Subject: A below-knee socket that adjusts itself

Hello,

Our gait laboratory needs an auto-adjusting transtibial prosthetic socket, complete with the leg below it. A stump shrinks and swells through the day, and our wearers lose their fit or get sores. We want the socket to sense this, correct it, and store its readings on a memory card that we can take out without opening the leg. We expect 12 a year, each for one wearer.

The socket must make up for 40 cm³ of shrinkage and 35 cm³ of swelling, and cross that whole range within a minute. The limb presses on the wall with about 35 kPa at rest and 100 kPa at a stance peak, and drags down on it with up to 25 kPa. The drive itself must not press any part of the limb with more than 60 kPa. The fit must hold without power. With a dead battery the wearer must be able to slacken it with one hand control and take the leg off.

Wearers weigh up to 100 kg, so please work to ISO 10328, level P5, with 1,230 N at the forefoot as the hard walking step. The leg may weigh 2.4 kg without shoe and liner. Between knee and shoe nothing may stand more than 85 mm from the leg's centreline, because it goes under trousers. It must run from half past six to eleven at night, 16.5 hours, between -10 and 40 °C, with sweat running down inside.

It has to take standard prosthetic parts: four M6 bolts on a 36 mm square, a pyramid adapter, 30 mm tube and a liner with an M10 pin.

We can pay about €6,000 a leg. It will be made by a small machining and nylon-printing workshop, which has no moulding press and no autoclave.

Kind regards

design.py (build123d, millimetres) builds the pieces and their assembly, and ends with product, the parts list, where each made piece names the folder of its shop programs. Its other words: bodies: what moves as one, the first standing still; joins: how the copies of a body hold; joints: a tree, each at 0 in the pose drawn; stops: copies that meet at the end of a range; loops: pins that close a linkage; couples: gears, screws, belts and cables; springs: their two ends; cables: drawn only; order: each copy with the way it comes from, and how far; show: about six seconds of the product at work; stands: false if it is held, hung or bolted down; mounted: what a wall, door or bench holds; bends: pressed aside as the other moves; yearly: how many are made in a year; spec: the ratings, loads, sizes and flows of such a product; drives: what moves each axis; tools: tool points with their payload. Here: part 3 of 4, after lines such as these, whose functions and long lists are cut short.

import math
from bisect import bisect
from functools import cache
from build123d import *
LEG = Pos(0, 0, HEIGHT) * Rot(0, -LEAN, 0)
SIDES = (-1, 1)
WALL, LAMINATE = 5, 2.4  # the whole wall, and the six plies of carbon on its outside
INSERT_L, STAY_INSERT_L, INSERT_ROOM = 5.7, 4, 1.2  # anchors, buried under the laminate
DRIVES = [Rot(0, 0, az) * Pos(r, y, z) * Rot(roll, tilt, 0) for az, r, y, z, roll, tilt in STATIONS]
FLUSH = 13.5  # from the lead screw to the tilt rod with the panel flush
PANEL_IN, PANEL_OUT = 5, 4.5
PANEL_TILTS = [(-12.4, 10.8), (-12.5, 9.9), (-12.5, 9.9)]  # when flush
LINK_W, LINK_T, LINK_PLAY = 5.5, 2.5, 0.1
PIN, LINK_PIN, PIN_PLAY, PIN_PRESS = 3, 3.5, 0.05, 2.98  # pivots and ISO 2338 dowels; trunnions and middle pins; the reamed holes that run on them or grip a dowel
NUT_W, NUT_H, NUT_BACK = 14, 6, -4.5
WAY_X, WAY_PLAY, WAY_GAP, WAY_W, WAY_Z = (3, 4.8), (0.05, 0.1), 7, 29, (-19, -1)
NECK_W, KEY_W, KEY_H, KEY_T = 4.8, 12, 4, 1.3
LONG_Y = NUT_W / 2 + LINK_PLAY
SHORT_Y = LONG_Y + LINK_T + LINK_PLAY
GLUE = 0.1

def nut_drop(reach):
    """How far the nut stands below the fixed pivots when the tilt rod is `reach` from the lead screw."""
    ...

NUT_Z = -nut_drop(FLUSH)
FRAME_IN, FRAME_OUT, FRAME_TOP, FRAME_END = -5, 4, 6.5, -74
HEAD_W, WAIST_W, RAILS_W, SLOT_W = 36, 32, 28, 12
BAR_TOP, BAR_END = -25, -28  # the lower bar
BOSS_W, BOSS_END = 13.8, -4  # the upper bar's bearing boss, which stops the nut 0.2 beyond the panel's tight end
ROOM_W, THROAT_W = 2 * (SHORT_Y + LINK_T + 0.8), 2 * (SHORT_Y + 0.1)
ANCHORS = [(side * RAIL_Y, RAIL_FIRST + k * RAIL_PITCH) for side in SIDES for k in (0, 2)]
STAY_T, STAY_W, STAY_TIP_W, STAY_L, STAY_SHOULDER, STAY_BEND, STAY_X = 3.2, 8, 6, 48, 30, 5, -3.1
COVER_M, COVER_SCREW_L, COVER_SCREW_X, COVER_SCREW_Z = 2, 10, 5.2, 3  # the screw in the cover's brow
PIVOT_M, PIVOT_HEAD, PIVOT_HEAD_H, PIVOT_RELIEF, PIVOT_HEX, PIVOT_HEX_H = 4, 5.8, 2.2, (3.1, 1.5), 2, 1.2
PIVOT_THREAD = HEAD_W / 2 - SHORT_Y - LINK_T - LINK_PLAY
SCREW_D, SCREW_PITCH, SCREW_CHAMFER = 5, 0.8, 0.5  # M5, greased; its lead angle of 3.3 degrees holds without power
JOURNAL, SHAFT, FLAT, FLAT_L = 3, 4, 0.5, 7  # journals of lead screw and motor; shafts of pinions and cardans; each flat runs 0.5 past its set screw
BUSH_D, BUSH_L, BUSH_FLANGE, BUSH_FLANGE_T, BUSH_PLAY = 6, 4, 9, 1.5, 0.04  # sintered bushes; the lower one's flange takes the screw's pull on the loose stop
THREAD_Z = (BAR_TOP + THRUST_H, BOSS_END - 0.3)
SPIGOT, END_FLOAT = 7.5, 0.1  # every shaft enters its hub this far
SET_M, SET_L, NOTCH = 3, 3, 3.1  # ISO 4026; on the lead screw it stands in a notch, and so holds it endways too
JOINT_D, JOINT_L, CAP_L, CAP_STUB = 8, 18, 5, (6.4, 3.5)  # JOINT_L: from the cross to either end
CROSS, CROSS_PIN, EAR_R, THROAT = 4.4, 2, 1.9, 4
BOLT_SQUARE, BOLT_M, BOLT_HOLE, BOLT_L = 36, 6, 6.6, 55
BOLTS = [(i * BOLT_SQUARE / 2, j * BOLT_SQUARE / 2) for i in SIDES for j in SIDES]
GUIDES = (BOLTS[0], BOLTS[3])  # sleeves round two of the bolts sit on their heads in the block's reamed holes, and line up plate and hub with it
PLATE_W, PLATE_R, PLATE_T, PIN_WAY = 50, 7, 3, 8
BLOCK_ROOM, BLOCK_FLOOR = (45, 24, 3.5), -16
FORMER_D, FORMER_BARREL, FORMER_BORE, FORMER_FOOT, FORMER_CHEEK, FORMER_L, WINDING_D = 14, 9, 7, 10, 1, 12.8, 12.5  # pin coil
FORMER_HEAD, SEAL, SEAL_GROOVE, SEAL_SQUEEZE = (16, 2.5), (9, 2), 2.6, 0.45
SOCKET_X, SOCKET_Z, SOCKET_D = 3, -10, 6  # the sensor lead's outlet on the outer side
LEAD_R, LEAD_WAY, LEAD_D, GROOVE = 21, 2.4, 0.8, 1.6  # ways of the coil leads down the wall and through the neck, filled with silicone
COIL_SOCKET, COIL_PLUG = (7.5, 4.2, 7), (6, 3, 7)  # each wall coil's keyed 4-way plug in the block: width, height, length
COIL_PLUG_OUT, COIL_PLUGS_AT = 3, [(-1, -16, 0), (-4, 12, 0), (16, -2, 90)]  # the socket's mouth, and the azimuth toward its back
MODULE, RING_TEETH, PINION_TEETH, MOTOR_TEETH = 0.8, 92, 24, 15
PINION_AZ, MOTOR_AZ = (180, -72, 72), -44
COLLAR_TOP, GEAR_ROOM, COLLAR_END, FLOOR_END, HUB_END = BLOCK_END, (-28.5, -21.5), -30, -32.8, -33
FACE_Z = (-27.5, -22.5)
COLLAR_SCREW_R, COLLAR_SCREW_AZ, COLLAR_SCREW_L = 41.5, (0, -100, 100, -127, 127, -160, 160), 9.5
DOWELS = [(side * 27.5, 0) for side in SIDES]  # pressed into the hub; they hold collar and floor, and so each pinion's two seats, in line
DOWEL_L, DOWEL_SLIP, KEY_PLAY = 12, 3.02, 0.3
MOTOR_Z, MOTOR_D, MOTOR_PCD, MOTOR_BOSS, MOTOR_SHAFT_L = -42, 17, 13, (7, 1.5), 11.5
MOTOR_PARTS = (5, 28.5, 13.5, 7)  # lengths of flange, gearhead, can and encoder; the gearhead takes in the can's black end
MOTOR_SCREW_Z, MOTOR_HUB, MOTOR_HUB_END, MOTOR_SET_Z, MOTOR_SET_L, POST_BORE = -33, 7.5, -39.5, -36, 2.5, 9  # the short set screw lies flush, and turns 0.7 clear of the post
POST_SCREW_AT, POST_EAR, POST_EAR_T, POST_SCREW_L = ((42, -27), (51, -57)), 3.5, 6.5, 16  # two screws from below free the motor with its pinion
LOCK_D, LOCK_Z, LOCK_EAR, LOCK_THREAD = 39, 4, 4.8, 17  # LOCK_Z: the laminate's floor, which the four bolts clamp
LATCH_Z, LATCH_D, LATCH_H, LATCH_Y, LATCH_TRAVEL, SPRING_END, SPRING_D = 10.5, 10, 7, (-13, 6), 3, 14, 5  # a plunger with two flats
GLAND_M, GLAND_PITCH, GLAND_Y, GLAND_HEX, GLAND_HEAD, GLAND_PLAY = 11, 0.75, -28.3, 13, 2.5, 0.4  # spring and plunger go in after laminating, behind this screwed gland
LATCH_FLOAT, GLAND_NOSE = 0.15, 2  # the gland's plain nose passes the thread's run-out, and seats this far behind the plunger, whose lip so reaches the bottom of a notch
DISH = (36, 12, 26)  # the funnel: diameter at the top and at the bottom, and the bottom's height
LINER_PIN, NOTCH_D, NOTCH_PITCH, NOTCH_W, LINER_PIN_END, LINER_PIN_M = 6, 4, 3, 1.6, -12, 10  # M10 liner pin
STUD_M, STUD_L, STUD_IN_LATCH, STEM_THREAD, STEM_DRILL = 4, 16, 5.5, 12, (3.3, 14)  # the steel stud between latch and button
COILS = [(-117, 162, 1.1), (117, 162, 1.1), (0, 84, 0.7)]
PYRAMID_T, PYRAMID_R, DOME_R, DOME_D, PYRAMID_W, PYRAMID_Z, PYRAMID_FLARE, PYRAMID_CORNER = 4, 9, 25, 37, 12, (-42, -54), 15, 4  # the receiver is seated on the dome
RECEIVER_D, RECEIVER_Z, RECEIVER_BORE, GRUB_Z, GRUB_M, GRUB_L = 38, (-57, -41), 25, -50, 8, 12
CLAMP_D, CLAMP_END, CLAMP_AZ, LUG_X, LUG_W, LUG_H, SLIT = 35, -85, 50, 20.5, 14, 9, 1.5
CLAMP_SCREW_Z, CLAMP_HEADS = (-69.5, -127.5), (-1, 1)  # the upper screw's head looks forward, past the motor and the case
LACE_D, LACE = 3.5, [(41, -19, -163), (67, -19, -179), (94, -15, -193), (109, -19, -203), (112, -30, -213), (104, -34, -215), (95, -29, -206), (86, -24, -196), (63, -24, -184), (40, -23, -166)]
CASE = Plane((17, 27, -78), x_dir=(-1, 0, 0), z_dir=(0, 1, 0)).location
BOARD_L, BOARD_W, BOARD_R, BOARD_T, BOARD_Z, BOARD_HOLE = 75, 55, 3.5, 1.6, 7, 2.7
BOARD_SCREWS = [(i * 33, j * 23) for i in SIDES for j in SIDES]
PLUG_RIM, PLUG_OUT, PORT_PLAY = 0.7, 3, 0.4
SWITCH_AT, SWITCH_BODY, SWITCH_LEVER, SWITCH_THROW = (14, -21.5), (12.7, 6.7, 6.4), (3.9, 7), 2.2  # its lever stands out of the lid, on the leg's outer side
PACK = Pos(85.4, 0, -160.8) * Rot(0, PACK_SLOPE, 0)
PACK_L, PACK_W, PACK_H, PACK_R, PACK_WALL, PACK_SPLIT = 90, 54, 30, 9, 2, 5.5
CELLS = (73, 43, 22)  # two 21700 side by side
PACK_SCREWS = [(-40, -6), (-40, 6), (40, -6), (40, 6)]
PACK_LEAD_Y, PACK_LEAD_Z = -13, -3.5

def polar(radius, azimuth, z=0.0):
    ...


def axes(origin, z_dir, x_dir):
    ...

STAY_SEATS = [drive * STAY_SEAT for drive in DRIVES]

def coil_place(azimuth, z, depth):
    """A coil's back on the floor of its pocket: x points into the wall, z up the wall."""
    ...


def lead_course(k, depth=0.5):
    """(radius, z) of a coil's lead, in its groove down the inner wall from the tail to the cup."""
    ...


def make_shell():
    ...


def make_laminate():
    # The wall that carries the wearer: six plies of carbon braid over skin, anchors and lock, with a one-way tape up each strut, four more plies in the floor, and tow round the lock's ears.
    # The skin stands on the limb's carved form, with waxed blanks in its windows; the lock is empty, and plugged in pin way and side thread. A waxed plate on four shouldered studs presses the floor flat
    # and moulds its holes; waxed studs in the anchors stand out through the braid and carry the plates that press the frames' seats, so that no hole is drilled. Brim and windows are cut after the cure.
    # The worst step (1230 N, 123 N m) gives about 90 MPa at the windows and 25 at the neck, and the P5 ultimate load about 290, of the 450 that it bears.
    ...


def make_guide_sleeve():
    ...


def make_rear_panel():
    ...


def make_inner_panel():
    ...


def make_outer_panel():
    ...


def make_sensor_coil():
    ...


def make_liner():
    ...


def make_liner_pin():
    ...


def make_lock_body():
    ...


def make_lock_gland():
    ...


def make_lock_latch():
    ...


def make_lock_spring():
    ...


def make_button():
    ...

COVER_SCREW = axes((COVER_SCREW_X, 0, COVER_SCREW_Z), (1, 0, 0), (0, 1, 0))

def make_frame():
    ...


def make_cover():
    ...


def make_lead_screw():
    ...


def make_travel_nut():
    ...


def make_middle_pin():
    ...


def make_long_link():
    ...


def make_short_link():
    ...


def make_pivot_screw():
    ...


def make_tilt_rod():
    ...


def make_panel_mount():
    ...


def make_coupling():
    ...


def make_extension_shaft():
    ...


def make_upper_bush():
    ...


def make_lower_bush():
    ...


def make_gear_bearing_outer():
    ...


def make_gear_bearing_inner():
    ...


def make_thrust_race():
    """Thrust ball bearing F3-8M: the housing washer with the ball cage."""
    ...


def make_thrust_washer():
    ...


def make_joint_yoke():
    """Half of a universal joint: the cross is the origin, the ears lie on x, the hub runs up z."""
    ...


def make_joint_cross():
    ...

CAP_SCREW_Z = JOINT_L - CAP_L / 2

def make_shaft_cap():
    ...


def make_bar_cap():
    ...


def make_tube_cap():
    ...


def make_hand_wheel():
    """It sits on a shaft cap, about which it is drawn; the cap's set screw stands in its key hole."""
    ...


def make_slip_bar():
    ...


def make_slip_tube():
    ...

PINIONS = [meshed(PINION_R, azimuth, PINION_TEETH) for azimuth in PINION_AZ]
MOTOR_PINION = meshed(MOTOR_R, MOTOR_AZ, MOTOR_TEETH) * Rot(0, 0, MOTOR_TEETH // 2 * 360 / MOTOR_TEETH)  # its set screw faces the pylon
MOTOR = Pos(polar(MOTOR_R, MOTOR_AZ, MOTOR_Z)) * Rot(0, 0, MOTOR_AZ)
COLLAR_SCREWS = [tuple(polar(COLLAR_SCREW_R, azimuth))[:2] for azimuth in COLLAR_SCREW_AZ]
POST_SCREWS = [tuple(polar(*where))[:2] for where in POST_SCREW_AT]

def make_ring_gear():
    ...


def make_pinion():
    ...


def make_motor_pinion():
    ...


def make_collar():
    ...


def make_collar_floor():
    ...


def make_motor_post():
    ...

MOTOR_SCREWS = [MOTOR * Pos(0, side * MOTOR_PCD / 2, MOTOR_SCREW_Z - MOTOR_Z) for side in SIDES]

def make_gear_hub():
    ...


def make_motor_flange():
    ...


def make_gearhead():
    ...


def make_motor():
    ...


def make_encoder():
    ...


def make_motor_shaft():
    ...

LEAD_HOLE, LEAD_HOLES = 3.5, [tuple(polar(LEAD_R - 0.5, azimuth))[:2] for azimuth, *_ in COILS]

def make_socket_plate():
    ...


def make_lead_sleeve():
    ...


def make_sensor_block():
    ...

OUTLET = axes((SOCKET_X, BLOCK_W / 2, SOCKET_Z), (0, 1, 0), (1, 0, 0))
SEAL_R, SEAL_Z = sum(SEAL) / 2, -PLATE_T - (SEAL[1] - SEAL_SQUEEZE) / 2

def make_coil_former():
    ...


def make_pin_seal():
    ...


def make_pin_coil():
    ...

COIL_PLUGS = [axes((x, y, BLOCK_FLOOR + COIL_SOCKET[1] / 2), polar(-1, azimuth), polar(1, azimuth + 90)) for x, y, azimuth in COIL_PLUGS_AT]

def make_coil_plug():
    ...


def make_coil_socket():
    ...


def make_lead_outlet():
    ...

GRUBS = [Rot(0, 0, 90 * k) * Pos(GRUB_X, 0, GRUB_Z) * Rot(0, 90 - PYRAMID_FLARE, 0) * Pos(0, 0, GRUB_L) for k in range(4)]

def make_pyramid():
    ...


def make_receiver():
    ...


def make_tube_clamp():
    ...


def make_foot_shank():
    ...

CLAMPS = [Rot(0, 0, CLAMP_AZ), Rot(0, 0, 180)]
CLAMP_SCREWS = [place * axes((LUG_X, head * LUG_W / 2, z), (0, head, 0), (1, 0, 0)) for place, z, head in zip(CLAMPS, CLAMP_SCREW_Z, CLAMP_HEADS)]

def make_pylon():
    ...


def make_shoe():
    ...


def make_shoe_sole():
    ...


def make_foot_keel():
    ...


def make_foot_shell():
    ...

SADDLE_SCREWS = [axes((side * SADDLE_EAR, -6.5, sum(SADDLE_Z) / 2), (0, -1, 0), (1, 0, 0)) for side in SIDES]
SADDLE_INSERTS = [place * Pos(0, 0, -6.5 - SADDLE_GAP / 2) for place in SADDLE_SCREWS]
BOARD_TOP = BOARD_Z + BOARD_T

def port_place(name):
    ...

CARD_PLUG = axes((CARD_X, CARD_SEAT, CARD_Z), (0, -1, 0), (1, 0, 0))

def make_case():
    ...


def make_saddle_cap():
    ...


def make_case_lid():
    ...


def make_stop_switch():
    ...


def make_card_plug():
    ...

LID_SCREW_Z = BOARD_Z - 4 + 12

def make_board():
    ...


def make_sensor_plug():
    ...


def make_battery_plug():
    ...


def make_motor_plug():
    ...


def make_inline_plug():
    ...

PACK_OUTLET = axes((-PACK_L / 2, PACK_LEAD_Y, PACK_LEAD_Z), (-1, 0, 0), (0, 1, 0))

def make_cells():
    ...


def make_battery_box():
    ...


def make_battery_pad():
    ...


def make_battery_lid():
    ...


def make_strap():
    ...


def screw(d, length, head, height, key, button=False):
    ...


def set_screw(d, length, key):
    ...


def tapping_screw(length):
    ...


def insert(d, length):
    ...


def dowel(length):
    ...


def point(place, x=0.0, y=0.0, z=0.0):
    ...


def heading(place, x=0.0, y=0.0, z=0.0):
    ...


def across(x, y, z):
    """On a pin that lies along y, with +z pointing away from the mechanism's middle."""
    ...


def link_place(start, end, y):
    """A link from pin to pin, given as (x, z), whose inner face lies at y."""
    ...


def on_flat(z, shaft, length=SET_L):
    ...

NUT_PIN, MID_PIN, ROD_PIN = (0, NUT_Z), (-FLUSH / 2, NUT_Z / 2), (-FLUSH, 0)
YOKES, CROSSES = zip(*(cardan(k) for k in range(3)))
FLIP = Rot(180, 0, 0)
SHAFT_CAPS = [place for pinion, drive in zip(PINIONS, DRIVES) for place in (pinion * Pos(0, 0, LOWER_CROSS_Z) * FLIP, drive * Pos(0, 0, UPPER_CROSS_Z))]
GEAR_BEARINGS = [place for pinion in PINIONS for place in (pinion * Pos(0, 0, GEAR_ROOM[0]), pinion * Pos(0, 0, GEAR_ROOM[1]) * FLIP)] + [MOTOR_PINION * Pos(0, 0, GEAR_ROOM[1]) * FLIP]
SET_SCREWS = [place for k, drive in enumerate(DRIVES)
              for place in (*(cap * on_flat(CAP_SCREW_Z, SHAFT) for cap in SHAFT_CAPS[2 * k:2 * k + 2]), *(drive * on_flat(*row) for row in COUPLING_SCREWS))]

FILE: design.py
RAIL_SCREWS = [drive * axes((FRAME_OUT, y, z), (1, 0, 0), (0, 1, 0)) for drive in DRIVES for y, z in ANCHORS]
RAIL_INSERTS = [place * Pos(0, 0, FRAME_IN - FRAME_OUT - LAMINATE - GLUE) for place in RAIL_SCREWS]
STAY_INSERTS = [place * Pos(0, 0, -LAMINATE - GLUE) for place in STAY_SEATS]
PLUNGER = axes((0, LATCH_Y[0], LATCH_Z), (0, -1, 0), (1, 0, 0))
INLINE_PLUG = axes((-49, -12, -107), (0.9, -0.3, 0.35), (0.35, 0, -0.9))

if __name__ == "__main__":
    frame, cover, lead_screw, nut, long_link, short_link = make_frame(), make_cover(), make_lead_screw(), make_travel_nut(), make_long_link(), make_short_link()
    pivot, tilt_rod, mount, coupling, extension = make_pivot_screw(), make_tilt_rod(), make_panel_mount(), make_coupling(), make_extension_shaft()
    lower_bush, upper_bush, race, washer = make_lower_bush(), make_upper_bush(), make_thrust_race(), make_thrust_washer()
    gear_outer, gear_inner, guide, outlet = make_gear_bearing_outer(), make_gear_bearing_inner(), make_guide_sleeve(), make_lead_outlet()
    anchor_insert, post_screw, stud = insert(3, INSERT_L), tapping_screw(POST_SCREW_L), set_screw(STUD_M, STUD_L, 2)
    yoke, cross, shaft_cap, bar_cap, tube_cap = make_joint_yoke(), make_joint_cross(), make_shaft_cap(), make_bar_cap(), make_tube_cap()
    slip_bar, slip_tube, pinion, coil, lead_sleeve = make_slip_bar(), make_slip_tube(), make_pinion(), make_sensor_coil(), make_lead_sleeve()
    middle_pin, m3_insert, m25_insert = make_middle_pin(), insert(3, 4), insert(2.5, 4)
    rail_screw, stay_screw, rod_screw, saddle_screw = (screw(3, length, 5.7, 1.65, 2, True) for length in (16, 10, 8, 12))
    cover_screw, hub_dowel, coil_plug, coil_socket = screw(COVER_M, COVER_SCREW_L, 3.8, 2, 1.5), dowel(DOWEL_L), make_coil_plug(), make_coil_socket()
    stay_insert = insert(3, STAY_INSERT_L)
    bolt, lid_screw = screw(BOLT_M, BOLT_L, 10.5, 3.3, 4, True), screw(2.5, 12, 4.7, 1.4, 1.5, True)
    motor_screw, clamp_screw = screw(2, 12, 3.8, 2, 1.5), screw(5, 14, 8.5, 5, 4)
    small_set, grub, tapping = set_screw(SET_M, SET_L, 1.5), set_screw(GRUB_M, GRUB_L, 4), tapping_screw(COLLAR_SCREW_L)
    assembly = Compound(children=[
        LEG * make_shell(),  # Shell-1
        *[LEG * place * anchor_insert for place in RAIL_INSERTS],  # Anchor insert
        *[LEG * place * stay_insert for place in STAY_INSERTS],  # Stay insert
        LEG * make_laminate(),  # Laminate-1
        *[LEG * Pos(*at) * guide for at in GUIDES],  # Guide sleeve
        *[LEG * coil_place(*at) * coil for at in COILS],  # Sensor coil
        LEG * make_rear_panel(),  # Rear panel-1
        LEG * make_inner_panel(),  # Inner panel-1
        LEG * make_outer_panel(),  # Outer panel-1
        *[LEG * drive * axes((-FLUSH, 0, 0), (0, 1, 0), (1, 0, 0)) * mount for drive in DRIVES],  # Panel mount
        *[LEG * drive * frame for drive in DRIVES],  # Frame
        *[LEG * drive * cover for drive in DRIVES],  # Cover
        *[LEG * drive * COVER_SCREW * cover_screw for drive in DRIVES],  # Cover screw
        *[LEG * place * rail_screw for place in RAIL_SCREWS],  # Rail screw
        *[LEG * place * Pos(0, 0, STAY_T) * stay_screw for place in STAY_SEATS],  # Stay screw
        *[LEG * drive * lead_screw for drive in DRIVES],  # Lead screw
        *[LEG * drive * Pos(0, 0, NUT_Z) * nut for drive in DRIVES],  # Travel nut
        *[LEG * drive * link_place(NUT_PIN, ROD_PIN, side * LONG_Y) * long_link for drive in DRIVES for side in SIDES],  # Long link
        *[LEG * drive * across(MID_PIN[0], 0, MID_PIN[1]) * middle_pin for drive in DRIVES],  # Middle pin
        *[LEG * drive * link_place((0, 0), MID_PIN, side * SHORT_Y) * short_link for drive in DRIVES for side in SIDES],  # Short link
        *[LEG * drive * across(0, side * HEAD_W / 2, 0) * pivot for drive in DRIVES for side in SIDES],  # Pivot screw
        *[LEG * drive * axes((-FLUSH, 0, 0), (0, 1, 0), (1, 0, 0)) * tilt_rod for drive in DRIVES],  # Tilt rod

        *[LEG * drive * across(-FLUSH, side * (LONG_Y + LINK_T), 0) * rod_screw for drive in DRIVES for side in SIDES],  # Rod screw
        *[LEG * drive * Pos(0, 0, BAR_END) * FLIP * lower_bush for drive in DRIVES],  # Lower bush
        *[LEG * drive * Pos(0, 0, BOSS_END) * upper_bush for drive in DRIVES],  # Upper bush
        *[LEG * place * gear_outer for place in GEAR_BEARINGS],  # Gear bearing outer ring
        *[LEG * place * gear_inner for place in GEAR_BEARINGS],  # Gear bearing inner ring
        *[LEG * drive * Pos(0, 0, BAR_TOP) * race for drive in DRIVES],  # Thrust race
        *[LEG * drive * Pos(0, 0, BAR_TOP) * washer for drive in DRIVES],  # Thrust washer
        *[LEG * drive * coupling for drive in DRIVES],  # Coupling
        *[LEG * drive * extension for drive in DRIVES],  # Extension shaft
        *[LEG * place * small_set for place in SET_SCREWS],  # Set screw
        LEG * MOTOR_PINION * on_flat(MOTOR_SET_Z, JOURNAL, MOTOR_SET_L) * set_screw(SET_M, MOTOR_SET_L, 1.5),  # Pinion screw-1
        *[LEG * place * yoke for places in YOKES for place in places],  # Joint yoke
        *[LEG * place * cross for places in CROSSES for place in places],  # Joint cross
        *[LEG * place * shaft_cap for place in SHAFT_CAPS],  # Shaft cap
        *[LEG * places[1] * tube_cap for places in YOKES],  # Tube cap
        *[LEG * places[2] * bar_cap for places in YOKES],  # Bar cap
        *[LEG * places[1] * Pos(0, 0, JOINT_L - SPIGOT) * slip_tube for places in YOKES],  # Slip tube
        *[LEG * places[2] * Pos(0, 0, JOINT_L - SPIGOT) * slip_bar for places in YOKES],  # Slip bar
        LEG * SHAFT_CAPS[4] * make_hand_wheel(),  # Hand wheel-1
        *[LEG * place * pinion for place in PINIONS],  # Pinion
        LEG * make_ring_gear(),  # Ring gear-1
        LEG * MOTOR_PINION * make_motor_pinion(),  # Motor pinion-1
        LEG * make_gear_hub(),  # Gear hub-1
        *[LEG * Pos(*at, COLLAR_TOP - 0.3 - DOWEL_L) * hub_dowel for at in DOWELS],  # Hub dowel
        LEG * make_collar(),  # Collar-1
        LEG * make_collar_floor(),  # Collar floor-1
        *[LEG * Pos(*at, COLLAR_END) * FLIP * tapping for at in COLLAR_SCREWS],  # Collar screw
        LEG * make_motor_post(),  # Motor post-1
        *[LEG * Pos(*at, COLLAR_END - POST_EAR_T) * FLIP * post_screw for at in POST_SCREWS],  # Post screw
        LEG * MOTOR * make_motor_flange(),  # Motor flange-1
        LEG * MOTOR * make_gearhead(),  # Gearhead-1
        LEG * MOTOR * make_motor(),  # Motor-1
        LEG * MOTOR * make_encoder(),  # Encoder-1
        LEG * MOTOR_PINION * Pos(0, 0, MOTOR_Z) * make_motor_shaft(),  # Motor shaft-1
        *[LEG * place * motor_screw for place in MOTOR_SCREWS],  # Motor screw
        LEG * make_lock_body(),  # Lock body-1
        LEG * Pos(0, 0, LATCH_Z) * make_lock_latch(),  # Lock latch-1
        LEG * axes((0, LATCH_Y[1], LATCH_Z), (0, 1, 0), (1, 0, 0)) * make_lock_spring(),  # Lock spring-1
        LEG * PLUNGER * make_lock_gland(),  # Lock gland-1
        LEG * PLUNGER * Pos(0, 0, STUD_L - STUD_IN_LATCH) * stud,  # Button stud-1
        LEG * PLUNGER * make_button(),  # Button-1
        LEG * make_liner(),  # Liner-1
        LEG * make_liner_pin(),  # Liner pin-1
        LEG * Pos(0, 0, -PLATE_T) * make_socket_plate(),  # Socket plate-1
        *[LEG * Pos(*at) * lead_sleeve for at in LEAD_HOLES],  # Lead sleeve
        LEG * make_sensor_block(),  # Sensor block-1
        LEG * Pos(0, 0, BLOCK_FLOOR) * make_coil_former(),  # Coil former-1
        LEG * Pos(0, 0, BLOCK_FLOOR) * make_pin_coil(),  # Pin coil-1
        LEG * Pos(0, 0, SEAL_Z) * make_pin_seal(),  # Pin seal-1
        *[LEG * place * coil_socket for place in COIL_PLUGS],  # Coil socket
        *[LEG * place * coil_plug for place in COIL_PLUGS],  # Coil plug
        *[LEG * place * outlet for place in (OUTLET, PACK * PACK_OUTLET)],  # Lead outlet
        LEG * make_pyramid(),  # Pyramid-1
        *[LEG * Pos(*at, HUB_END - PYRAMID_T) * FLIP * bolt for at in BOLTS],  # Adapter bolt
        LEG * make_receiver(),  # Receiver-1
        LEG * CLAMPS[0] * make_tube_clamp(),  # Tube clamp-1
        *[LEG * place * grub for place in GRUBS],  # Alignment screw
        *[LEG * place * clamp_screw for place in CLAMP_SCREWS],  # Clamp screw
        LEG * make_pylon(),  # Pylon-1
        LEG * CLAMPS[1] * make_foot_shank(),  # Foot shank-1
        LEG * make_foot_keel(),  # Foot keel-1
        LEG * make_foot_shell(),  # Foot shell-1
        LEG * make_shoe(),  # Shoe-1
        LEG * make_shoe_sole(),  # Shoe sole-1
        LEG * CASE * make_case(),  # Case-1
        LEG * CASE * make_case_lid(),  # Case lid-1
        LEG * CASE * Pos(0, 0, BOARD_Z) * make_board(),  # Board-1
        LEG * CASE * Pos(*SWITCH_AT, BOARD_TOP) * make_stop_switch(),  # Stop switch-1
        LEG * CASE * CARD_PLUG * make_card_plug(),  # Card plug-1
        *[LEG * CASE * Pos(*at, BOARD_Z) * m25_insert for at in BOARD_SCREWS],  # Case insert
        *[LEG * CASE * Pos(*at, LID_SCREW_Z) * lid_screw for at in BOARD_SCREWS],  # Lid screw
        LEG * make_saddle_cap(),  # Saddle cap-1
        *[LEG * place * m3_insert for place in SADDLE_INSERTS],  # Saddle insert
        *[LEG * place * saddle_screw for place in SADDLE_SCREWS],  # Saddle screw
        LEG * CASE * port_place("sensors") * make_sensor_plug(),  # Sensor plug-1
        LEG * CASE * port_place("battery") * make_battery_plug(),  # Battery plug-1
        LEG * CASE * port_place("motor") * make_motor_plug(),  # Motor plug-1
        LEG * INLINE_PLUG * make_inline_plug(),  # Inline plug-1
        LEG * PACK * make_battery_box(),  # Battery box-1
        LEG * PACK * make_battery_lid(),  # Battery lid-1
        LEG * PACK * make_cells(),  # Battery-1
        *[LEG * PACK * Pos(*at, PACK_SPLIT + 3) * tapping for at in PACK_SCREWS],  # Battery screw
        LEG * PACK * make_battery_pad(),  # Battery pad-1
        LEG * PACK * make_strap(),  # Strap-1
    ])


# ---------------------------------------------------------------- product

def at(place=Location(), x=0.0, y=0.0, z=0.0):
    return [round(v, 5) for v in point(LEG * place, x, y, z)]


def way(place=Location(), x=0.0, y=0.0, z=0.0):
    return [round(v, 8) for v in heading(LEG * place, x, y, z)]


def copies(name, *numbers):
    return [f"{name}-{n}" for n in numbers]


def own(name, k, each):
    """Mechanism k's copies of a piece of which each mechanism has so many."""
    return copies(name, *range(each * k + 1, each * k + each + 1))


def made(folder, material, finish, **more):
    return {"folder": folder, "material": material, "finish": finish, **more}


def bought(name, material, finish, grams, **more):
    return {"bought": name, "material": material, "finish": finish, "grams": grams, **more}


def thread(male, d, pitch, start, end):
    return {"male": male, "d": d, "pitch": pitch, "from": [round(v, 4) for v in start], "to": [round(v, 4) for v in end]}


def put(names, place=Location(), x=0.0, y=0.0, z=0.0, travel=30, **more):
    return {"put": [names] if isinstance(names, str) else names, **({"from": way(place, x, y, z), "travel": travel} if x or y or z else {}), **more}


HERE = Location()
NAMES = ("rear", "inner", "outer")
PANELS = ("Rear panel-1", "Inner panel-1", "Outer panel-1")
NUT_RANGE = (nut_drop(FLUSH) - nut_drop(FLUSH - PANEL_OUT), nut_drop(FLUSH) - nut_drop(FLUSH + PANEL_IN))
NUT_PER_DEGREE = -SCREW_PITCH / 360  # a right-hand screw that turns anticlockwise draws its nut down
RING_RANGE = sorted(round(-travel / NUT_PER_DEGREE * PINION_TEETH / RING_TEETH, 1) for travel in NUT_RANGE)  # panels loosest, tightest
REDUCTION = RING_TEETH / MOTOR_TEETH
KEY_DROP = NUT_Z + KEY_H / 2 - WAY_Z[0] + 0.3  # so far down, the nut's key is clear of the ways

GEARMOTOR = "planetary gear motor 17 mm, 6 V 3 W, 152:1, 50 rpm, 0.3 N m, 3.3 V encoder"
UNIVERSAL = "miniature steel universal joint 8 x 36, black yokes, plated caps with M3 set screw, 1 N m at 20 degrees"
THRUST = "thrust ball bearing F3-8M, 3 x 8 x 3.5"
GEAR_RADIAL = "flanged ball bearing MF74ZZ, 4 x 7 x 2.5"
LOCK = "prosthetic shuttle lock housing for lamination, with four-hole M6 plate"
PLUNGER_SET = f"shuttle lock plunger set: latch, spring and M{GLAND_M} gland"
CLAMP = "prosthetic tube clamp 30 mm with pyramid receiver"
FOOT = "prosthetic carbon foot, size 27, with 30 mm tube clamp and foot shell"
SHOE = "high-top driving shoe, size 43"
STRAP = "hook-and-loop cinch strap 25 x 250 with buckle"
CLAMP_THREAD = lambda k: [thread(False, 5, 0.8, *[(LUG_X, -CLAMP_HEADS[k] * y / 2, CLAMP_SCREW_Z[k]) for y in (SLIT, LUG_W)])]

pieces = {
    "Shell": made("shell", "PA12", "#161616 plastic"),
    "Rear panel": made("rear_panel", "PA12", "#161616 gloss paint"),
    "Inner panel": made("inner_panel", "PA12", "#161616 gloss paint"),
    "Outer panel": made("outer_panel", "PA12", "#161616 gloss paint"),
    "Panel mount": made("panel_mount", "aluminium 7075-T6", "#2b2c30 anodised"),
    "Frame": made("frame", "aluminium 7075-T6", "#2b2c30 anodised",
                  threads=[thread(False, PIVOT_M, 0.7, (0, side * HEAD_W / 2, 0), (0, side * ROOM_W / 2, 0)) for side in SIDES]
                  + [thread(False, COVER_M, 0.4, (-BUSH_D / 2, 0, COVER_SCREW_Z), (FRAME_IN, 0, COVER_SCREW_Z))]),
    "Cover": made("cover", "PA12", "#333438 plastic"),
    "Lead screw": made("lead_screw", "stainless steel 303", "stainless steel", threads=[thread(True, SCREW_D, SCREW_PITCH, (0, 0, THREAD_Z[0]), (0, 0, THREAD_Z[1]))]),
    "Travel nut": made("travel_nut", "phosphor bronze", "bronze", threads=[thread(False, SCREW_D, SCREW_PITCH, (0, 0, -NUT_H / 2), (0, 0, NUT_H / 2))]),
    "Long link": made("long_link", "steel C45", "blackened steel"),
    "Middle pin": made("middle_pin", "alloy steel 42CrMo4", "nickel"),
    "Short link": made("short_link", "steel C45", "blackened steel"),
    "Pivot screw": made("pivot_screw", "alloy steel 42CrMo4", "nickel", threads=[thread(True, PIVOT_M, 0.7, (0, 0, -PIVOT_RELIEF[1]), (0, 0, -PIVOT_THREAD))]),
    "Tilt rod": made("tilt_rod", "stainless steel 303", "stainless steel"),
    "Coupling": made("coupling", "aluminium 7075-T6", "aluminium"),
    "Extension shaft": made("extension_shaft", "steel C45", "blackened steel"),
    "Slip bar": made("slip_bar", "brass C360", "brass"),
    "Slip tube": made("slip_tube", "brass C260", "brass"),
    "Pinion": made("pinion", "brass C360", "brass"),
    "Motor pinion": made("motor_pinion", "brass C360", "brass"),
    "Ring gear": made("ring_gear", "acetal (POM)", "white plastic"),
    "Gear hub": made("gear_hub", "aluminium 7075-T6", "aluminium"),
    "Collar": made("collar", "PA12", "#e4dcb8 plastic"),
    "Collar floor": made("collar_floor", "PA12", "#e4dcb8 plastic"),
    "Motor post": made("motor_post", "PA12", "#f0ebdd plastic"),
    "Guide sleeve": made("guide_sleeve", "stainless steel 303", "stainless steel"),
    "Hand wheel": made("hand_wheel", "PA12", "#f0ebdd plastic"),
    "Button": made("button", "acetal (POM)", "#f0ebdd plastic", threads=[thread(False, STUD_M, 0.7, (0, 0, 0), (0, 0, STEM_THREAD))]),
    "Socket plate": made("socket_plate", "aluminium 6061-T6", "aluminium"),
    "Sensor block": made("sensor_block", "aluminium 7075-T6", "polished aluminium"),
    "Coil former": made("coil_former", "resin", "grey plastic"),
    "Pylon": made("pylon", "aluminium 7075-T6", "#2b2c30 anodised"),
    "Case": made("case", "PA12", "#b98a5e paint"),
    "Case lid": made("case_lid", "PA12", "#b98a5e paint"),
    "Saddle cap": made("saddle_cap", "PA12", "black plastic"),
    "Board": made("board", "FR4", "green"),
    "Battery box": made("battery_box", "PA12", "#1c1c20 plastic"),
    "Battery lid": made("battery_lid", "PA12", "#1c1c20 plastic"),
    # Braid and resin are bought as stock and laid up on the shell by hand, with the lay-up tools, as the pin coil's wire is wound on its former
    "Laminate": bought("carbon fibre braided sleeve and tape, six plies, laminated in place with epoxy resin", "carbon laminate", "#161616 gloss paint", 250),
    "Anchor insert": {"bought": f"INSERT M3x{INSERT_L}"},
    "Stay insert": {"bought": f"INSERT M3x{STAY_INSERT_L}"},
    "Saddle insert": {"bought": "INSERT M3x4"},
    "Case insert": {"bought": "INSERT M2.5x4"},
    "Rail screw": {"bought": "ISO7380 M3x16", "finish": "stainless steel"},
    "Stay screw": {"bought": "ISO7380 M3x10", "finish": "stainless steel"},
    "Cover screw": {"bought": f"ISO4762 M{COVER_M}x{COVER_SCREW_L}", "finish": "stainless steel"},
    "Rod screw": {"bought": "ISO7380 M3x8", "finish": "stainless steel"},
    "Saddle screw": {"bought": "ISO7380 M3x12", "finish": "blackened steel"},
    "Lid screw": {"bought": "ISO7380 M2.5x12", "finish": "stainless steel"},
    "Adapter bolt": {"bought": f"ISO7380 M6x{BOLT_L}"},
    "Motor screw": {"bought": "ISO4762 M2x12"},
    "Clamp screw": {"bought": "ISO4762 M5x14"},
    "Set screw": {"bought": f"ISO4026 M{SET_M}x{SET_L}", "finish": "stainless steel"},
    "Pinion screw": {"bought": f"ISO4026 M{SET_M}x{MOTOR_SET_L}", "finish": "stainless steel"},
    "Alignment screw": {"bought": f"ISO4026 M{GRUB_M}x{GRUB_L}", "finish": "stainless steel"},
    "Button stud": {"bought": f"ISO4026 M{STUD_M}x{STUD_L}", "finish": "stainless steel"},
    "Post screw": {"bought": f"TAPPING 2.2x{POST_SCREW_L}"},
    "Collar screw": {"bought": "TAPPING 2.2x9.5"},
    "Battery screw": {"bought": "TAPPING 2.2x9.5", "finish": "blackened steel"},
    "Pin seal": {"bought": f"ORING {SEAL[0]}x{SEAL[1]}"},
    "Hub dowel": {"bought": f"ISO2338 {PIN}x{DOWEL_L}"},
    "Lower bush": bought("flanged sintered bush 3 x 6 x 4, flange 9 x 1.5", "sintered bronze SINT-A50, oil-soaked", "bronze", 0.91),
    "Upper bush": bought("sintered bronze bush 3 x 6 x 4", "sintered bronze SINT-A50, oil-soaked", "bronze", 0.56),
    "Gear bearing outer ring": bought(GEAR_RADIAL, "bearing steel 100Cr6", "steel", 0.26),
    "Gear bearing inner ring": bought(GEAR_RADIAL, "bearing steel 100Cr6", "steel", 0.14),
    "Thrust race": bought(THRUST, "bearing steel 100Cr6", "steel", 0.55),
    "Thrust washer": bought(THRUST, "bearing steel 100Cr6", "steel", 0.3),
    "Joint yoke": bought(UNIVERSAL, "alloy steel 42CrMo4", "blackened steel", 3.1),
    "Joint cross": bought(UNIVERSAL, "bearing steel 100Cr6", "steel", 0.7),
    "Shaft cap": bought(UNIVERSAL, "steel C45", "nickel", 2.1, threads=[thread(False, SET_M, 0.5, (SHAFT / 2, 0, CAP_SCREW_Z), (JOINT_D / 2, 0, CAP_SCREW_Z))]),
    "Tube cap": bought(UNIVERSAL, "steel C45", "nickel", 1.9),
    "Bar cap": bought(UNIVERSAL, "steel C45", "nickel", 2.3),
    "Motor flange": bought(GEARMOTOR, "steel", "steel", 3, threads=[thread(False, 2, 0.4, (0, side * MOTOR_PCD / 2, 0), (0, side * MOTOR_PCD / 2, -4)) for side in SIDES]),
    "Gearhead": bought(GEARMOTOR, "steel", "blackened steel", 20),
    "Motor": bought(GEARMOTOR, "steel", "#e8e6e0 paint", 11),
    "Encoder": bought(GEARMOTOR, "plastic", "black plastic", 2),
    "Motor shaft": bought(GEARMOTOR, "steel C45", "steel", 1),
    "Lock body": bought(LOCK, "aluminium 6061-T6", "#2b2c30 anodised", 72, threads=[thread(False, BOLT_M, 1, (*xy, LOCK_Z), (*xy, LOCK_Z + LOCK_THREAD)) for xy in BOLTS]
                        + [thread(False, GLAND_M, GLAND_PITCH, point(PLUNGER, z=GLAND_NOSE - 1.2), (0, -LOCK_D / 2, LATCH_Z))]),
    "Lock latch": bought(PLUNGER_SET, "stainless steel 420", "steel", 5.3, threads=[thread(False, STUD_M, 0.7, (0, LATCH_Y[0], 0), (0, LATCH_Y[0] + STUD_IN_LATCH + 0.7, 0))]),
    "Lock spring": bought(PLUNGER_SET, "spring steel", "steel", 0.2),
    "Lock gland": bought(PLUNGER_SET, "stainless steel 303", "stainless steel", 6.8, threads=[thread(True, GLAND_M, GLAND_PITCH, (0, 0, GLAND_NOSE), (0, 0, LOCK_D / 2 + LATCH_Y[0] + 1))]),
    "Liner": bought("silicone locking liner with iron-loaded skin, 4 mm, M10 end cap", "silicone", "#c9a583 rubber", 390, prop=True,
                    threads=[thread(False, LINER_PIN_M, 1.5, (0, 0, DISH[2]), (0, 0, DISH[2] + 10))]),
    "Liner pin": bought("notched liner pin M10, 38 mm", "stainless steel 304", "stainless steel", 12, prop=True, threads=[thread(True, LINER_PIN_M, 1.5, (0, 0, DISH[2]), (0, 0, DISH[2] + 8))]),
    "Sensor coil": bought("flexible inductive sensor coil 32 mm on ferrite sheet, with 220 pF and 10 k thermistor", "polyimide, copper, ferrite", "#b8742a plastic", 1.5),
    "Pin coil": bought("enamelled copper wire 30 AWG, wound on its former and potted with a 10 k thermistor", "copper", "copper", 4),
    "Lead outlet": bought("strain relief bush for a 6 mm hole", "rubber", "black rubber", 0.3),
    "Lead sleeve": bought("silicone cable sleeve for a 3.5 mm hole", "silicone", "black rubber", 0.02),
    "Pyramid": bought("prosthetic four-hole pyramid adapter, 166 kg", "titanium grade 2", "steel", 76),
    "Receiver": bought(CLAMP, "titanium grade 2", "#5f8296 anodised", 42,
                       threads=[thread(False, GRUB_M, 1.25, point(place, z=-6.5), point(place, z=-0.5)) for place in GRUBS]),
    "Tube clamp": bought(CLAMP, "titanium grade 2", "chrome", 38, threads=CLAMP_THREAD(0)),
    "Foot shank": bought(FOOT, "aluminium 7075-T6", "#3a3a3c paint", 78, threads=CLAMP_THREAD(1)),
    "Foot keel": bought(FOOT, "carbon laminate", "black plastic", 120),
    "Foot shell": bought(FOOT, "foam", "#d8cba4 rubber", 300),
    "Shoe": bought(SHOE, "leather", "#2b2927 leather", 190, prop=True),
    "Shoe sole": bought(SHOE, "rubber", "black rubber", 90, prop=True),
    "Sensor plug": bought("JST GH plug, 14 ways", "PA6", "white plastic", 0.4),
    "Battery plug": bought("JST PH plug, 2 ways, 2 A", "PA6", "white plastic", 0.2),
    "Motor plug": bought("JST PH plug, 6 ways, 2 A", "PA6", "white plastic", 0.4),
    "Coil plug": bought("Molex PicoBlade plug, 4 ways", "PA6", "white plastic", 0.1),
    "Coil socket": bought("Molex PicoBlade wire socket, 4 ways", "PA6", "white plastic", 0.15),
    "Stop switch": bought("upright slide switch SS12D10, 3 A, 7 mm lever", "steel", "red plastic", 1.5),
    "Card plug": bought("rubber blanking plug for a 13 mm hole", "rubber", "black rubber", 0.6),
    "Inline plug": bought("XT30 plug and socket, 15 A", "PA6", "#e8b830 plastic", 2),
    "Battery": bought("lithium-ion battery pack 2S 21700, 7.2 V 5.0 Ah, with protection board and thermistor", "lithium cells in shrink sleeve", "blue plastic", 142),
    "Battery pad": bought("self-adhesive hook-and-loop pad 16 x 50", "fabric", "black fabric", 1),
    "Strap": bought(STRAP, "fabric", "#35322e fabric", 6),
}

UP = way(z=1)
LATCH = ["Lock latch-1", "Button stud-1", "Button-1"]
bodies = {"socket": ["Shell-1"], "motor": ["Motor shaft-1", "Motor pinion-1", "Pinion screw-1", "Gear bearing inner ring-7"], "ring": ["Ring gear-1"], "latch": LATCH}
joints = [{"name": "motor", "type": "hinge", "on": "socket", "moves": "motor", "at": at(MOTOR), "axis": UP},
          {"name": "ring", "type": "hinge", "on": "socket", "moves": "ring", "at": at(z=sum(FACE_Z) / 2), "axis": UP, "range": RING_RANGE},
          {"name": "release", "type": "slide", "on": "socket", "moves": "latch", "at": at(z=LATCH_Z), "axis": way(y=1), "range": [0, LATCH_TRAVEL]}]
couples = [{"follows": "motor", "drive": "ring", "ratio": -REDUCTION, "between": ["Motor pinion-1", "Ring gear-1"]}]
loops = []
stops = [{"joint": "release", "at": end, "between": ["Lock latch-1", copy]} for end, copy in ((0, "Lock gland-1"), (LATCH_TRAVEL, "Lock body-1"))]
# Every machine screw and the button's stud are set with medium thread locker; the glue of ball bearings and guide sleeves is a medium retaining compound, which a puller parts.
joins = [*[[copy, "Shell-1", "press"] for copy in copies("Anchor insert", *range(1, 13)) + copies("Stay insert", 1, 2, 3)],  # knurled inserts, melted in with an iron
         *[[copy, "Case-1", "press"] for copy in copies("Case insert", 1, 2, 3, 4) + copies("Saddle insert", 1, 2)],  # melted in too
         *[[copy, "Shell-1", "glue"] for copy in copies("Sensor coil", 1, 2, 3) + ["Lock body-1"]],
         *[["Laminate-1", copy, "glue"] for copy in ("Shell-1", "Lock body-1")],  # by its own resin
         ["Socket plate-1", "Laminate-1", "glue"], *[[copy, "Sensor block-1", "glue"] for copy in copies("Guide sleeve", 1, 2)],
         *[[copy, "Gear hub-1", "press"] for copy in copies("Hub dowel", 1, 2)], ["Hand wheel-1", "Shaft cap-5", "glue"],
         *[[copy, "Sensor block-1", "glue"] for copy in copies("Coil socket", 1, 2, 3)], *[[f"Coil plug-{n}", f"Coil socket-{n}", "press"] for n in (1, 2, 3)],
         ["Stop switch-1", "Board-1", "solder"], ["Card plug-1", "Case-1", "press"],
         ["Gear bearing inner ring-7", "Motor pinion-1", "glue"],
         ["Coil former-1", "Sensor block-1", "glue"], ["Pin coil-1", "Coil former-1", "linked"], ["Lead outlet-1", "Sensor block-1", "glue"], ["Lead outlet-2", "Battery box-1", "glue"],
         *[[copy, "Socket plate-1", "glue"] for copy in copies("Lead sleeve", 1, 2, 3)],
         ["Tube clamp-1", "Pylon-1", "clamp"], ["Foot shank-1", "Pylon-1", "clamp"], ["Saddle cap-1", "Pylon-1", "clamp"], ["Case-1", "Pylon-1", "clamp"],
         ["Battery pad-1", "Battery box-1", "glue"], ["Battery pad-1", "Shoe-1", "glue"],  # two stuck-on halves that peel apart
         ["Strap-1", "Tube clamp-1", "tie"], ["Strap-1", "Battery box-1", "tie"]]  # cinched through its buckle and closed by hook and loop
mechanisms, fitting = [], []

for k, (name, drive) in enumerate(zip(NAMES, DRIVES)):
    n = k + 1
    frame_, screw_, nut_, middle_, pinion_, mount_, rod_, coupling_, extension_, tube_, bar_ = (
        f"{piece}-{n}" for piece in ("Frame", "Lead screw", "Travel nut", "Middle pin", "Pinion", "Panel mount", "Tilt rod", "Coupling", "Extension shaft", "Slip tube", "Slip bar"))
    yokes, crosses, caps, sets = own("Joint yoke", k, 4), own("Joint cross", k, 2), own("Shaft cap", k, 2), own("Set screw", k, 4)
    gear_outers, gear_inners = own("Gear bearing outer ring", k, 2), own("Gear bearing inner ring", k, 2)
    bushes, wheel = [f"Lower bush-{n}", f"Upper bush-{n}"], ["Hand wheel-1"] if name == "outer" else []
    longs, shorts, pivots, rod_screws = (own(piece, k, 2) for piece in ("Long link", "Short link", "Pivot screw", "Rod screw"))
    body = lambda part: f"{name} {part}"
    hinge = lambda part, on, where, axis: {"name": body(part), "type": "hinge", "on": on, "moves": body(part), "at": where, "axis": axis}
    bodies |= {body("pinion"): [pinion_, yokes[0], caps[0], sets[0], *gear_inners, *wheel], body("lower cross"): crosses[:1],
               body("cardan"): [yokes[1], f"Tube cap-{n}", tube_, bar_, f"Bar cap-{n}", yokes[2]],  # bar and tube telescope only while they are fitted
               body("upper cross"): crosses[1:],
               body("screw"): [screw_, coupling_, extension_, yokes[3], caps[1], *sets[1:], f"Thrust washer-{n}"],
               body("nut"): [nut_], body("long links"): [*longs, middle_, rod_, *rod_screws],
               body("short link 1"): shorts[:1], body("short link 2"): shorts[1:], body("panel"): [PANELS[k], mount_]}
    tangent = way(drive, y=1)
    joints += [hinge("pinion", "socket", at(PINIONS[k], z=sum(FACE_Z) / 2), UP),
               hinge("lower cross", body("pinion"), at(YOKES[k][0]), way(YOKES[k][0], x=1)),
               hinge("cardan", body("lower cross"), at(YOKES[k][1]), way(YOKES[k][1], x=1)),
               hinge("upper cross", body("cardan"), at(YOKES[k][2]), way(YOKES[k][2], x=1)),
               hinge("screw", "socket", at(drive, z=BAR_END), way(drive, z=1)),
               {"name": body("nut"), "type": "slide", "on": "socket", "moves": body("nut"), "at": at(drive, z=NUT_Z), "axis": way(drive, z=1)},
               hinge("long links", body("nut"), at(drive, z=NUT_Z), tangent),
               *[hinge(f"short link {i + 1}", "socket", at(drive, y=side * SHORT_Y), tangent) for i, side in enumerate(SIDES)],
               # The limb sets the tilt
               {"name": body("panel"), "type": "turn-slide", "on": "socket", "moves": body("panel"), "at": at(drive, -FLUSH), "axis": way(drive, x=-1), "about": tangent,
                "range": {"slide": [-PANEL_OUT, PANEL_IN], "turn": list(PANEL_TILTS[k])}, "holds_by": "load"}]
    stops += [{"joint": body("panel.turn"), "at": end, "between": [PANELS[k], frame_]} for end in PANEL_TILTS[k]]
    couples += [{"follows": body("pinion"), "drive": "ring", "ratio": -RING_TEETH / PINION_TEETH, "between": [pinion_, "Ring gear-1"]},
                {"follows": body("nut"), "drive": body("screw"), "ratio": NUT_PER_DEGREE, "between": [nut_, screw_]}]
    loops += [*[{"between": [body("upper cross"), body("screw")], "at": at(YOKES[k][3], side * (CROSS + JOINT_D) / 4), "axis": way(YOKES[k][3], x=1)} for side in SIDES],
              *[{"between": [body(f"short link {i + 1}"), body("long links")], "at": at(drive, MID_PIN[0], side * SHORT_Y, MID_PIN[1]), "axis": tangent} for i, side in enumerate(SIDES)],
              {"between": [body("long links"), body("panel")], "at": at(drive, -FLUSH), "axis": tangent}]
    joins += [[mount_, PANELS[k], "glue"], [f"Cover-{n}", frame_, "snap"], [tube_, f"Tube cap-{n}", "glue"], [bar_, f"Bar cap-{n}", "glue"],
              *[[ring_, seat_, "glue"] for ring_, seat_ in zip(gear_outers, ("Collar floor-1", "Collar-1"))], *[[bush, frame_, "press"] for bush in bushes],
              *[[ring_, pinion_, "glue"] for ring_ in gear_inners], [f"Thrust washer-{n}", screw_, "glue"]]
    through_slot = lambda drop: [[drop * v for v in way(drive, z=-1)], [12 * v for v in way(drive, x=1)]]
    mechanisms += [
        {"group": body("panel set"), "steps": [put(PANELS[k]), put(mount_, drive, x=1, travel=10), put(rod_, drive, y=1, travel=30)]},
        {"group": body("linkage"), "steps": [put(longs[0]), put([nut_, middle_], drive, y=1, travel=15), put(longs[1], drive, y=1, travel=15),
                                             *[put(shorts[i], drive, y=side, travel=15) for i, side in enumerate(SIDES)]]},
        {"group": body("lower joint"), "steps": [put([*yokes[:2], crosses[0], caps[0], f"Tube cap-{n}"]), put(tube_, YOKES[k][1], z=1, travel=12),
                                                 *[put(copy, z=-1, travel=12) for copy in wheel]]},
        {"group": body("upper joint"), "steps": [put([*yokes[2:], crosses[1], caps[1], f"Bar cap-{n}"]), put(bar_, YOKES[k][2], z=1, travel=12)]},
        {"group": body("mechanism"), "steps": [
            put(frame_), put(bushes[0], path=through_slot(4)),
            put("@" + body("linkage"), path=[[KEY_DROP * v for v in way(drive, z=-1)], [25 * v for v in way(drive, x=-1)]]),  # in from the panel's side, and up onto the ways
            *[put(pivots[i], drive, y=side, travel=12) for i, side in enumerate(SIDES)], put([f"Thrust race-{n}", f"Thrust washer-{n}"], drive, x=1, travel=12),
            put(screw_, drive, z=1, travel=100), put(bushes[1], drive, z=1, travel=65),
            put(coupling_, path=through_slot(SPIGOT + 0.4)), put(extension_, drive, z=-1, travel=40), put(sets[2:], drive, x=1, travel=6),
            put(f"Cover-{n}", drive, x=1, travel=15), put(f"Cover screw-{n}", drive, x=1, travel=15)]}]
    # One shaft at a time: the cardan shaft is built up on its pinion, the mechanism comes down into it, and the panel follows from inside the socket
    fitting += [put("@" + body("lower joint"), path=[[(SPIGOT + 0.5) * v for v in UP], [30 * v for v in way(Rot(0, 0, PINION_AZ[k]), x=1)]]), put(sets[0], PINIONS[k], x=1, travel=12),
                put("@" + body("upper joint"), YOKES[k][1], z=1, travel=17),
                put("@" + body("mechanism"), path=[[(SPIGOT + 1) * v for v in way(drive, z=1)], [40 * v for v in way(drive, x=1)]]),
                put(own("Rail screw", k, 4), drive, x=1, travel=20), put(f"Stay screw-{n}", STAY_SEATS[k], z=1, travel=14), put(sets[1], drive, x=1, travel=6),
                put("@" + body("panel set"), path=[[28 * v for v in way(drive, x=-1)], [220 * v for v in UP]]),
                *[put(rod_screws[i], drive, y=side, travel=12) for i, side in enumerate(SIDES)]]

gear_bearing = lambda n: [f"Gear bearing outer ring-{n}", f"Gear bearing inner ring-{n}"]
order = [
    put("Shell-1"),
    *[{"put": [f"Sensor coil-{k + 1}"], "path": [[12 * v for v in way(coil_place(*where), x=-1)], [250 * v for v in UP]]} for k, where in enumerate(COILS)],
    *[step for k, drive in enumerate(DRIVES) for step in (put(own("Anchor insert", k, 4), drive, x=1, travel=8), put(f"Stay insert-{k + 1}", STAY_SEATS[k], z=1, travel=8))],
    put("Lock body-1", z=-1, travel=30),
    put("Laminate-1", in_place="poured"),  # the plies are pulled on dry, over the waxed lay-up tools, and infused under vacuum
    put(["Lock latch-1", "Lock spring-1", "Lock gland-1"], y=-1, travel=45), put("Button stud-1", y=-1), put("Button-1", y=-1),
    put("Socket plate-1", z=-1, travel=10), put(copies("Lead sleeve", 1, 2, 3), z=-1, travel=6),
    *mechanisms,
    {"group": "pin sensor", "steps": [put("Coil former-1"), put("Pin coil-1", in_place="wound")]},
    # The coils' leads hang 60 mm out of the plate and are plugged into the open block, whose guide sleeves then enter the plate
    *[{"group": f"coil plug {k + 1}", "steps": [put(f"Coil socket-{k + 1}"), put(f"Coil plug-{k + 1}", place, z=1, travel=6)]} for k, place in enumerate(COIL_PLUGS)],

    {"group": "sensor block", "steps": [put("Sensor block-1"), put(copies("Guide sleeve", 1, 2), z=1, travel=25), put("@pin sensor", z=1, travel=20), put("Pin seal-1", z=1, travel=5),
                                        put("Lead outlet-1", x=-1, travel=8), *[put(f"@coil plug {n}", z=1, travel=15) for n in (1, 2, 3)]]},
    {"group": "hub", "steps": [put("Gear hub-1"), put(copies("Hub dowel", 1, 2), z=1, travel=15)]},
    {"group": "lid", "steps": [put("Collar-1"), *[put(gear_bearing(n), z=-1, travel=12) for n in (2, 4, 6)]]},
    {"group": "gearbox", "steps": [
        put("Collar floor-1"), *[put(gear_bearing(n), z=1, travel=6) for n in (1, 3, 5)], put("@hub", z=1, travel=10), put("Ring gear-1", z=1, travel=15),
        put(copies("Pinion", 1, 2, 3), z=1, travel=15), put("@lid", z=1, travel=22), put(copies("Collar screw", *range(1, 8)), z=-1, travel=15)]},
    {"group": "motor unit", "steps": [
        put("Motor post-1"), put(["Motor flange-1", "Gearhead-1", "Motor-1", "Encoder-1", "Motor shaft-1"], z=-1, travel=15), put(copies("Motor screw", 1, 2), z=1, travel=20),
        put("Motor pinion-1", z=1, travel=15), put("Pinion screw-1", MOTOR_PINION, x=1, travel=12), put(gear_bearing(7), z=1, travel=6)]},
    put("@sensor block", z=-1, travel=30), put("@gearbox", z=-1, travel=25), put("Pyramid-1", z=-1, travel=70), put(copies("Adapter bolt", 1, 2, 3, 4), z=-1, travel=70),
    *fitting,
    put(["Receiver-1", "Tube clamp-1"], z=-1, travel=60), *[put(f"Alignment screw-{k + 1}", place, z=1, travel=12) for k, place in enumerate(GRUBS)],
    put("Pylon-1", z=-1, travel=50), put("Clamp screw-1", CLAMP_SCREWS[0], z=1, travel=18),
    put(["Foot shank-1", "Foot keel-1", "Foot shell-1"], z=-1, travel=30), put("Clamp screw-2", CLAMP_SCREWS[1], z=1, travel=18),
    put(["Shoe-1", "Shoe sole-1"], in_place="tied"),  # opened, pulled on and laced
    put("@motor unit", z=-1, travel=15), put(copies("Post screw", 1, 2), z=-1, travel=18),
    {"group": "board", "steps": [put("Board-1"), put("Stop switch-1", CASE, z=1, travel=8)]},
    {"group": "electronics", "steps": [
        put("Case-1"), put(copies("Case insert", 1, 2, 3, 4), CASE, z=1, travel=20), put(copies("Saddle insert", 1, 2), y=-1, travel=8), put("@board", CASE, z=1, travel=20),
        put("Case lid-1", CASE, z=1, travel=15), put(copies("Lid screw", 1, 2, 3, 4), CASE, z=1, travel=20), put("Card plug-1", CASE, y=-1, travel=6)]},
    put("@electronics", y=1, travel=50), put("Saddle cap-1", y=-1, travel=40), put(copies("Saddle screw", 1, 2), y=-1, travel=15),
    {"group": "battery pack", "steps": [put("Battery box-1"), put("Lead outlet-2", PACK, x=-1, travel=8), put("Battery pad-1", PACK, z=-1, travel=8), put("Battery-1", PACK, z=1),
                                        put("Battery lid-1", PACK, z=1), put(copies("Battery screw", 1, 2, 3, 4), PACK, z=1, travel=20)]},
    put("@battery pack", PACK, x=0.5, z=1, travel=60), put("Strap-1", in_place="wound"),
    *[put(copy, CASE * port_place(port), z=1, travel=8) for copy, port in (("Sensor plug-1", "sensors"), ("Battery plug-1", "battery"), ("Motor plug-1", "motor"))],
    put("Inline plug-1", x=-1),
    {"group": "liner", "steps": [put("Liner-1"), put("Liner pin-1", z=-1, travel=15)]},
    put("@liner", z=1, travel=320, aside={copy: [LATCH_TRAVEL * v for v in way(y=1)] for copy in LATCH}),
]

# Supply: one rail, 7.2 V 5.0 Ah from the battery through the red and black leads, the XT30 (where it is charged) and J1; 2 A fuse; 3.3 V 0.3 A by U2.
# The battery's thermistor and cut-off are on its own protection board. The stop switch SW1, on the case's lid, cuts everything.
# Motor: 6 V by PWM, 0.6 A rated, from the bridge U3 through J2 and the grey ribbon, which also has the encoder's supply and channels A and B.
# The bridge trips at the current that the processor sets on its reference. A resistor pulls that to nothing in reset and at power-up; a divider caps it at 0.8 A,
# which protects the drive (2.1 N m at the ring, 0.55 N m on one jammed cardan shaft) and not the limb. U6 reads the current back.
# The limb is guarded by the tight stop, 5.2 inside flush, and by firmware, whose limit falls as the linkage's advantage rises (0.50, 0.91, 2.43): 0.72 A loose, 0.40 flush, 0.15 tight,
# trimmed on an inflated test limb. Each is 480 N on the three panels together, a mean of 50 kPa. They are geared together, so one front panel alone could take it all, 175 kPa:
# they step 0.25 a second at most, and stop when the current rises at once or a wall coil reads no gap.
# The count is lost with the power. At switch-on the panels stay put unless all four coils read an empty socket; a coil that fails counts as a limb inside.
# Only then do they loosen, at 0.15 A, until the loose stop gives zero: 0.1 N m on one shaft, and a pull of 200 N on its lower bush.
# Three wall coils, the pin coil and their thermistors: converters U4 and U5 through J3 and the black cable, which ends in the sensor block in a socket for each wall coil.
# Each sensor's two leads are twisted pairs, one for the coil and one for its thermistor; they lie in silicone in their grooves
# There is no brake, since the lead screws lock themselves. Without power the hand wheel slackens the panels, turning the motor with it; the white button frees the liner's pin.


def cable(d, finish, *points):
    """Each point is a place and a direction in the leg's frame."""
    return {"d": d, "finish": finish, "through": [["socket", at(HERE, *where), way(HERE, *toward)] for where, toward in points]}


def port_end(name, aside=0):
    place = CASE * port_place(name)
    return point(place, aside, 0, PLUG_OUT), heading(place, z=-1)


def coil_leads(k, strand, finish):
    """One of a wall coil's two leads: down its groove, through the neck and the plate to its plug; and on from the socket, round the pin coil, to the outlet."""
    azimuth, place, lift = COILS[k][0], COIL_PLUGS[k], 0.45 * strand
    aside = polar(lift, azimuth + 90)
    course = [polar(r, azimuth, z) + aside for r, z in lead_course(k, GROOVE / 2)]
    down = [(course[i], course[min(i + 1, 10)] - course[max(i - 1, 0)]) for i in range(11)]
    hole, inward = polar(LEAD_R - 0.2, azimuth) + aside, heading(place, z=-1)
    before = ([((-9.3, -16.5, -11), (0.3, 0.3, -1))], [((-11, 14.5, -10.5), (-0.2, -0.6, -1))], [((20.5, -5, -9), (-0.1, -1, -0.3)), ((18, -10, -11.5), (-0.8, -0.2, -0.6))])[k]
    after = ([((10, -12, -12), (0, 1, 0.5)), ((10, 2, -8.5), (-0.1, 1, 0)), ((4, 15, -9), (-0.3, 1, 0))], [((6, 15.5, -12.5), (-0.1, 1, 0.4))],
             [((11, 9.5, -11.5), (-0.8, 0.6, 0.2)), ((5, 17, -10.3), (-0.4, 1, 0))])[k]
    x, z = ((0, 0.9), (0, -0.9), (0.9, 0))[k]
    lifted = lambda way_: [(Vector(where) + Vector(0, 0, lift), toward) for where, toward in way_]
    return [cable(LEAD_D, finish, *down, (hole + Vector(0, 0, 14), (0, 0, -1)), (hole + Vector(0, 0, -5), (0, 0, -1)), *lifted(before), (point(place, 1.25 * strand, 0, COIL_PLUG_OUT), inward)),
            cable(LEAD_D, finish, (point(place, 1.25 * strand, 0, -COIL_SOCKET[2]), inward), *lifted(after), (point(OUTLET, x, -z - lift, -2), (0, 1, 0)))]


def ribbon_core(aside):
    """One of the six cores of the motor's grey ribbon. Rows: place, direction, and the way across the ribbon."""
    rows = [(point(MOTOR, z=-sum(MOTOR_PARTS)), (0, 0, -1), (-0.3, 1, 0)), ((44, -27, -106), (1, 0.3, 0.1), (-0.3, 0.8, 0.55)),
            ((57, -6, -99), (0.4, 1, 0.5), (-0.3, -0.3, 1)), ((65, 25, -81), (0.1, 1, 0.3), (0, -0.4, 1.4))]
    return cable(1, "#c9c7c0 pvc", *[(Vector(where) + Vector(wide).normalized() * aside, toward) for where, toward, wide in rows], port_end("motor", 2 * aside))


def battery_leads(side, finish):
    out, plug_in = point(PACK, -CELLS[0] / 2, PACK_LEAD_Y, PACK_LEAD_Z + 0.85 * side), heading(PACK, x=-1)
    return [cable(1.6, finish, (out, plug_in), (point(PACK, -PACK_L / 2 - 4, PACK_LEAD_Y, PACK_LEAD_Z + 0.85 * side), plug_in), ((26, -30, -126 + side), (-1, -0.5, 0.7)), ((-4, -32, -110 + side), (-1, 0.1, 0.45)),
                  ((-26, -22, -102 + side), (-1, 0.5, -0.1)), (point(INLINE_PLUG, -2.5 * side, 0, 7), heading(INLINE_PLUG, z=-1))),
            cable(1.6, finish, (point(INLINE_PLUG, -2.5 * side, 0, -7), heading(INLINE_PLUG, z=-1)), ((-60 - side, 6, -116), (0.2, 1, -0.2)), ((-44, 30, -107 + side), (0.2, 0.5, 1)),
                  port_end("battery", side))]


STRANDS = ((1, "white pvc"), (-1, "blue pvc"))
cables = [
    *[lead for k in range(3) for strand, finish in STRANDS for lead in coil_leads(k, strand, finish)],
    *[cable(LEAD_D, finish, ((0, WINDING_D / 2, SOCKET_Z + 1.5 + 1.5 * strand), (0, 1, 0)), (point(OUTLET, -0.9, -0.45 * strand, -2), (0, 1, 0))) for strand, finish in STRANDS],
    cable(3.6, "black rubber", (point(OUTLET, z=-2), (0, 1, 0)), (point(OUTLET, z=5), (0, 1, 0)), ((-6, 46, -14), (-0.8, 0.6, -0.35)), ((-24, 49, -25), (-0.8, -0.25, -0.7)),
          ((-39, 40, -53), (-0.1, -0.2, -1)), port_end("sensors")),
    *[ribbon_core(k - 2.5) for k in range(6)],
    *battery_leads(1, "red pvc"), *battery_leads(-1, "black pvc"),
    cable(LACE_D, "#35322e fabric", *[(where, Vector(LACE[min(k + 1, len(LACE) - 1)]) - Vector(LACE[max(k - 1, 0)])) for k, where in enumerate(LACE)]),  # the loop of the shoe's lace
]

PUSH, DRAG, PEAK = (145, 100, 100), (100, 70, 70), (410, 275, 275)  # newtons of the limb on each panel: at rest (35 kPa), downward along it in stance, and at a stance peak (100 kPa)
RING_TORQUE = 1.58
WALKING, FOREFOOT = 1230, (100, -250)  # newtons of a 100 kg wearer's step (ISO 10328, P5), and where they meet the keel
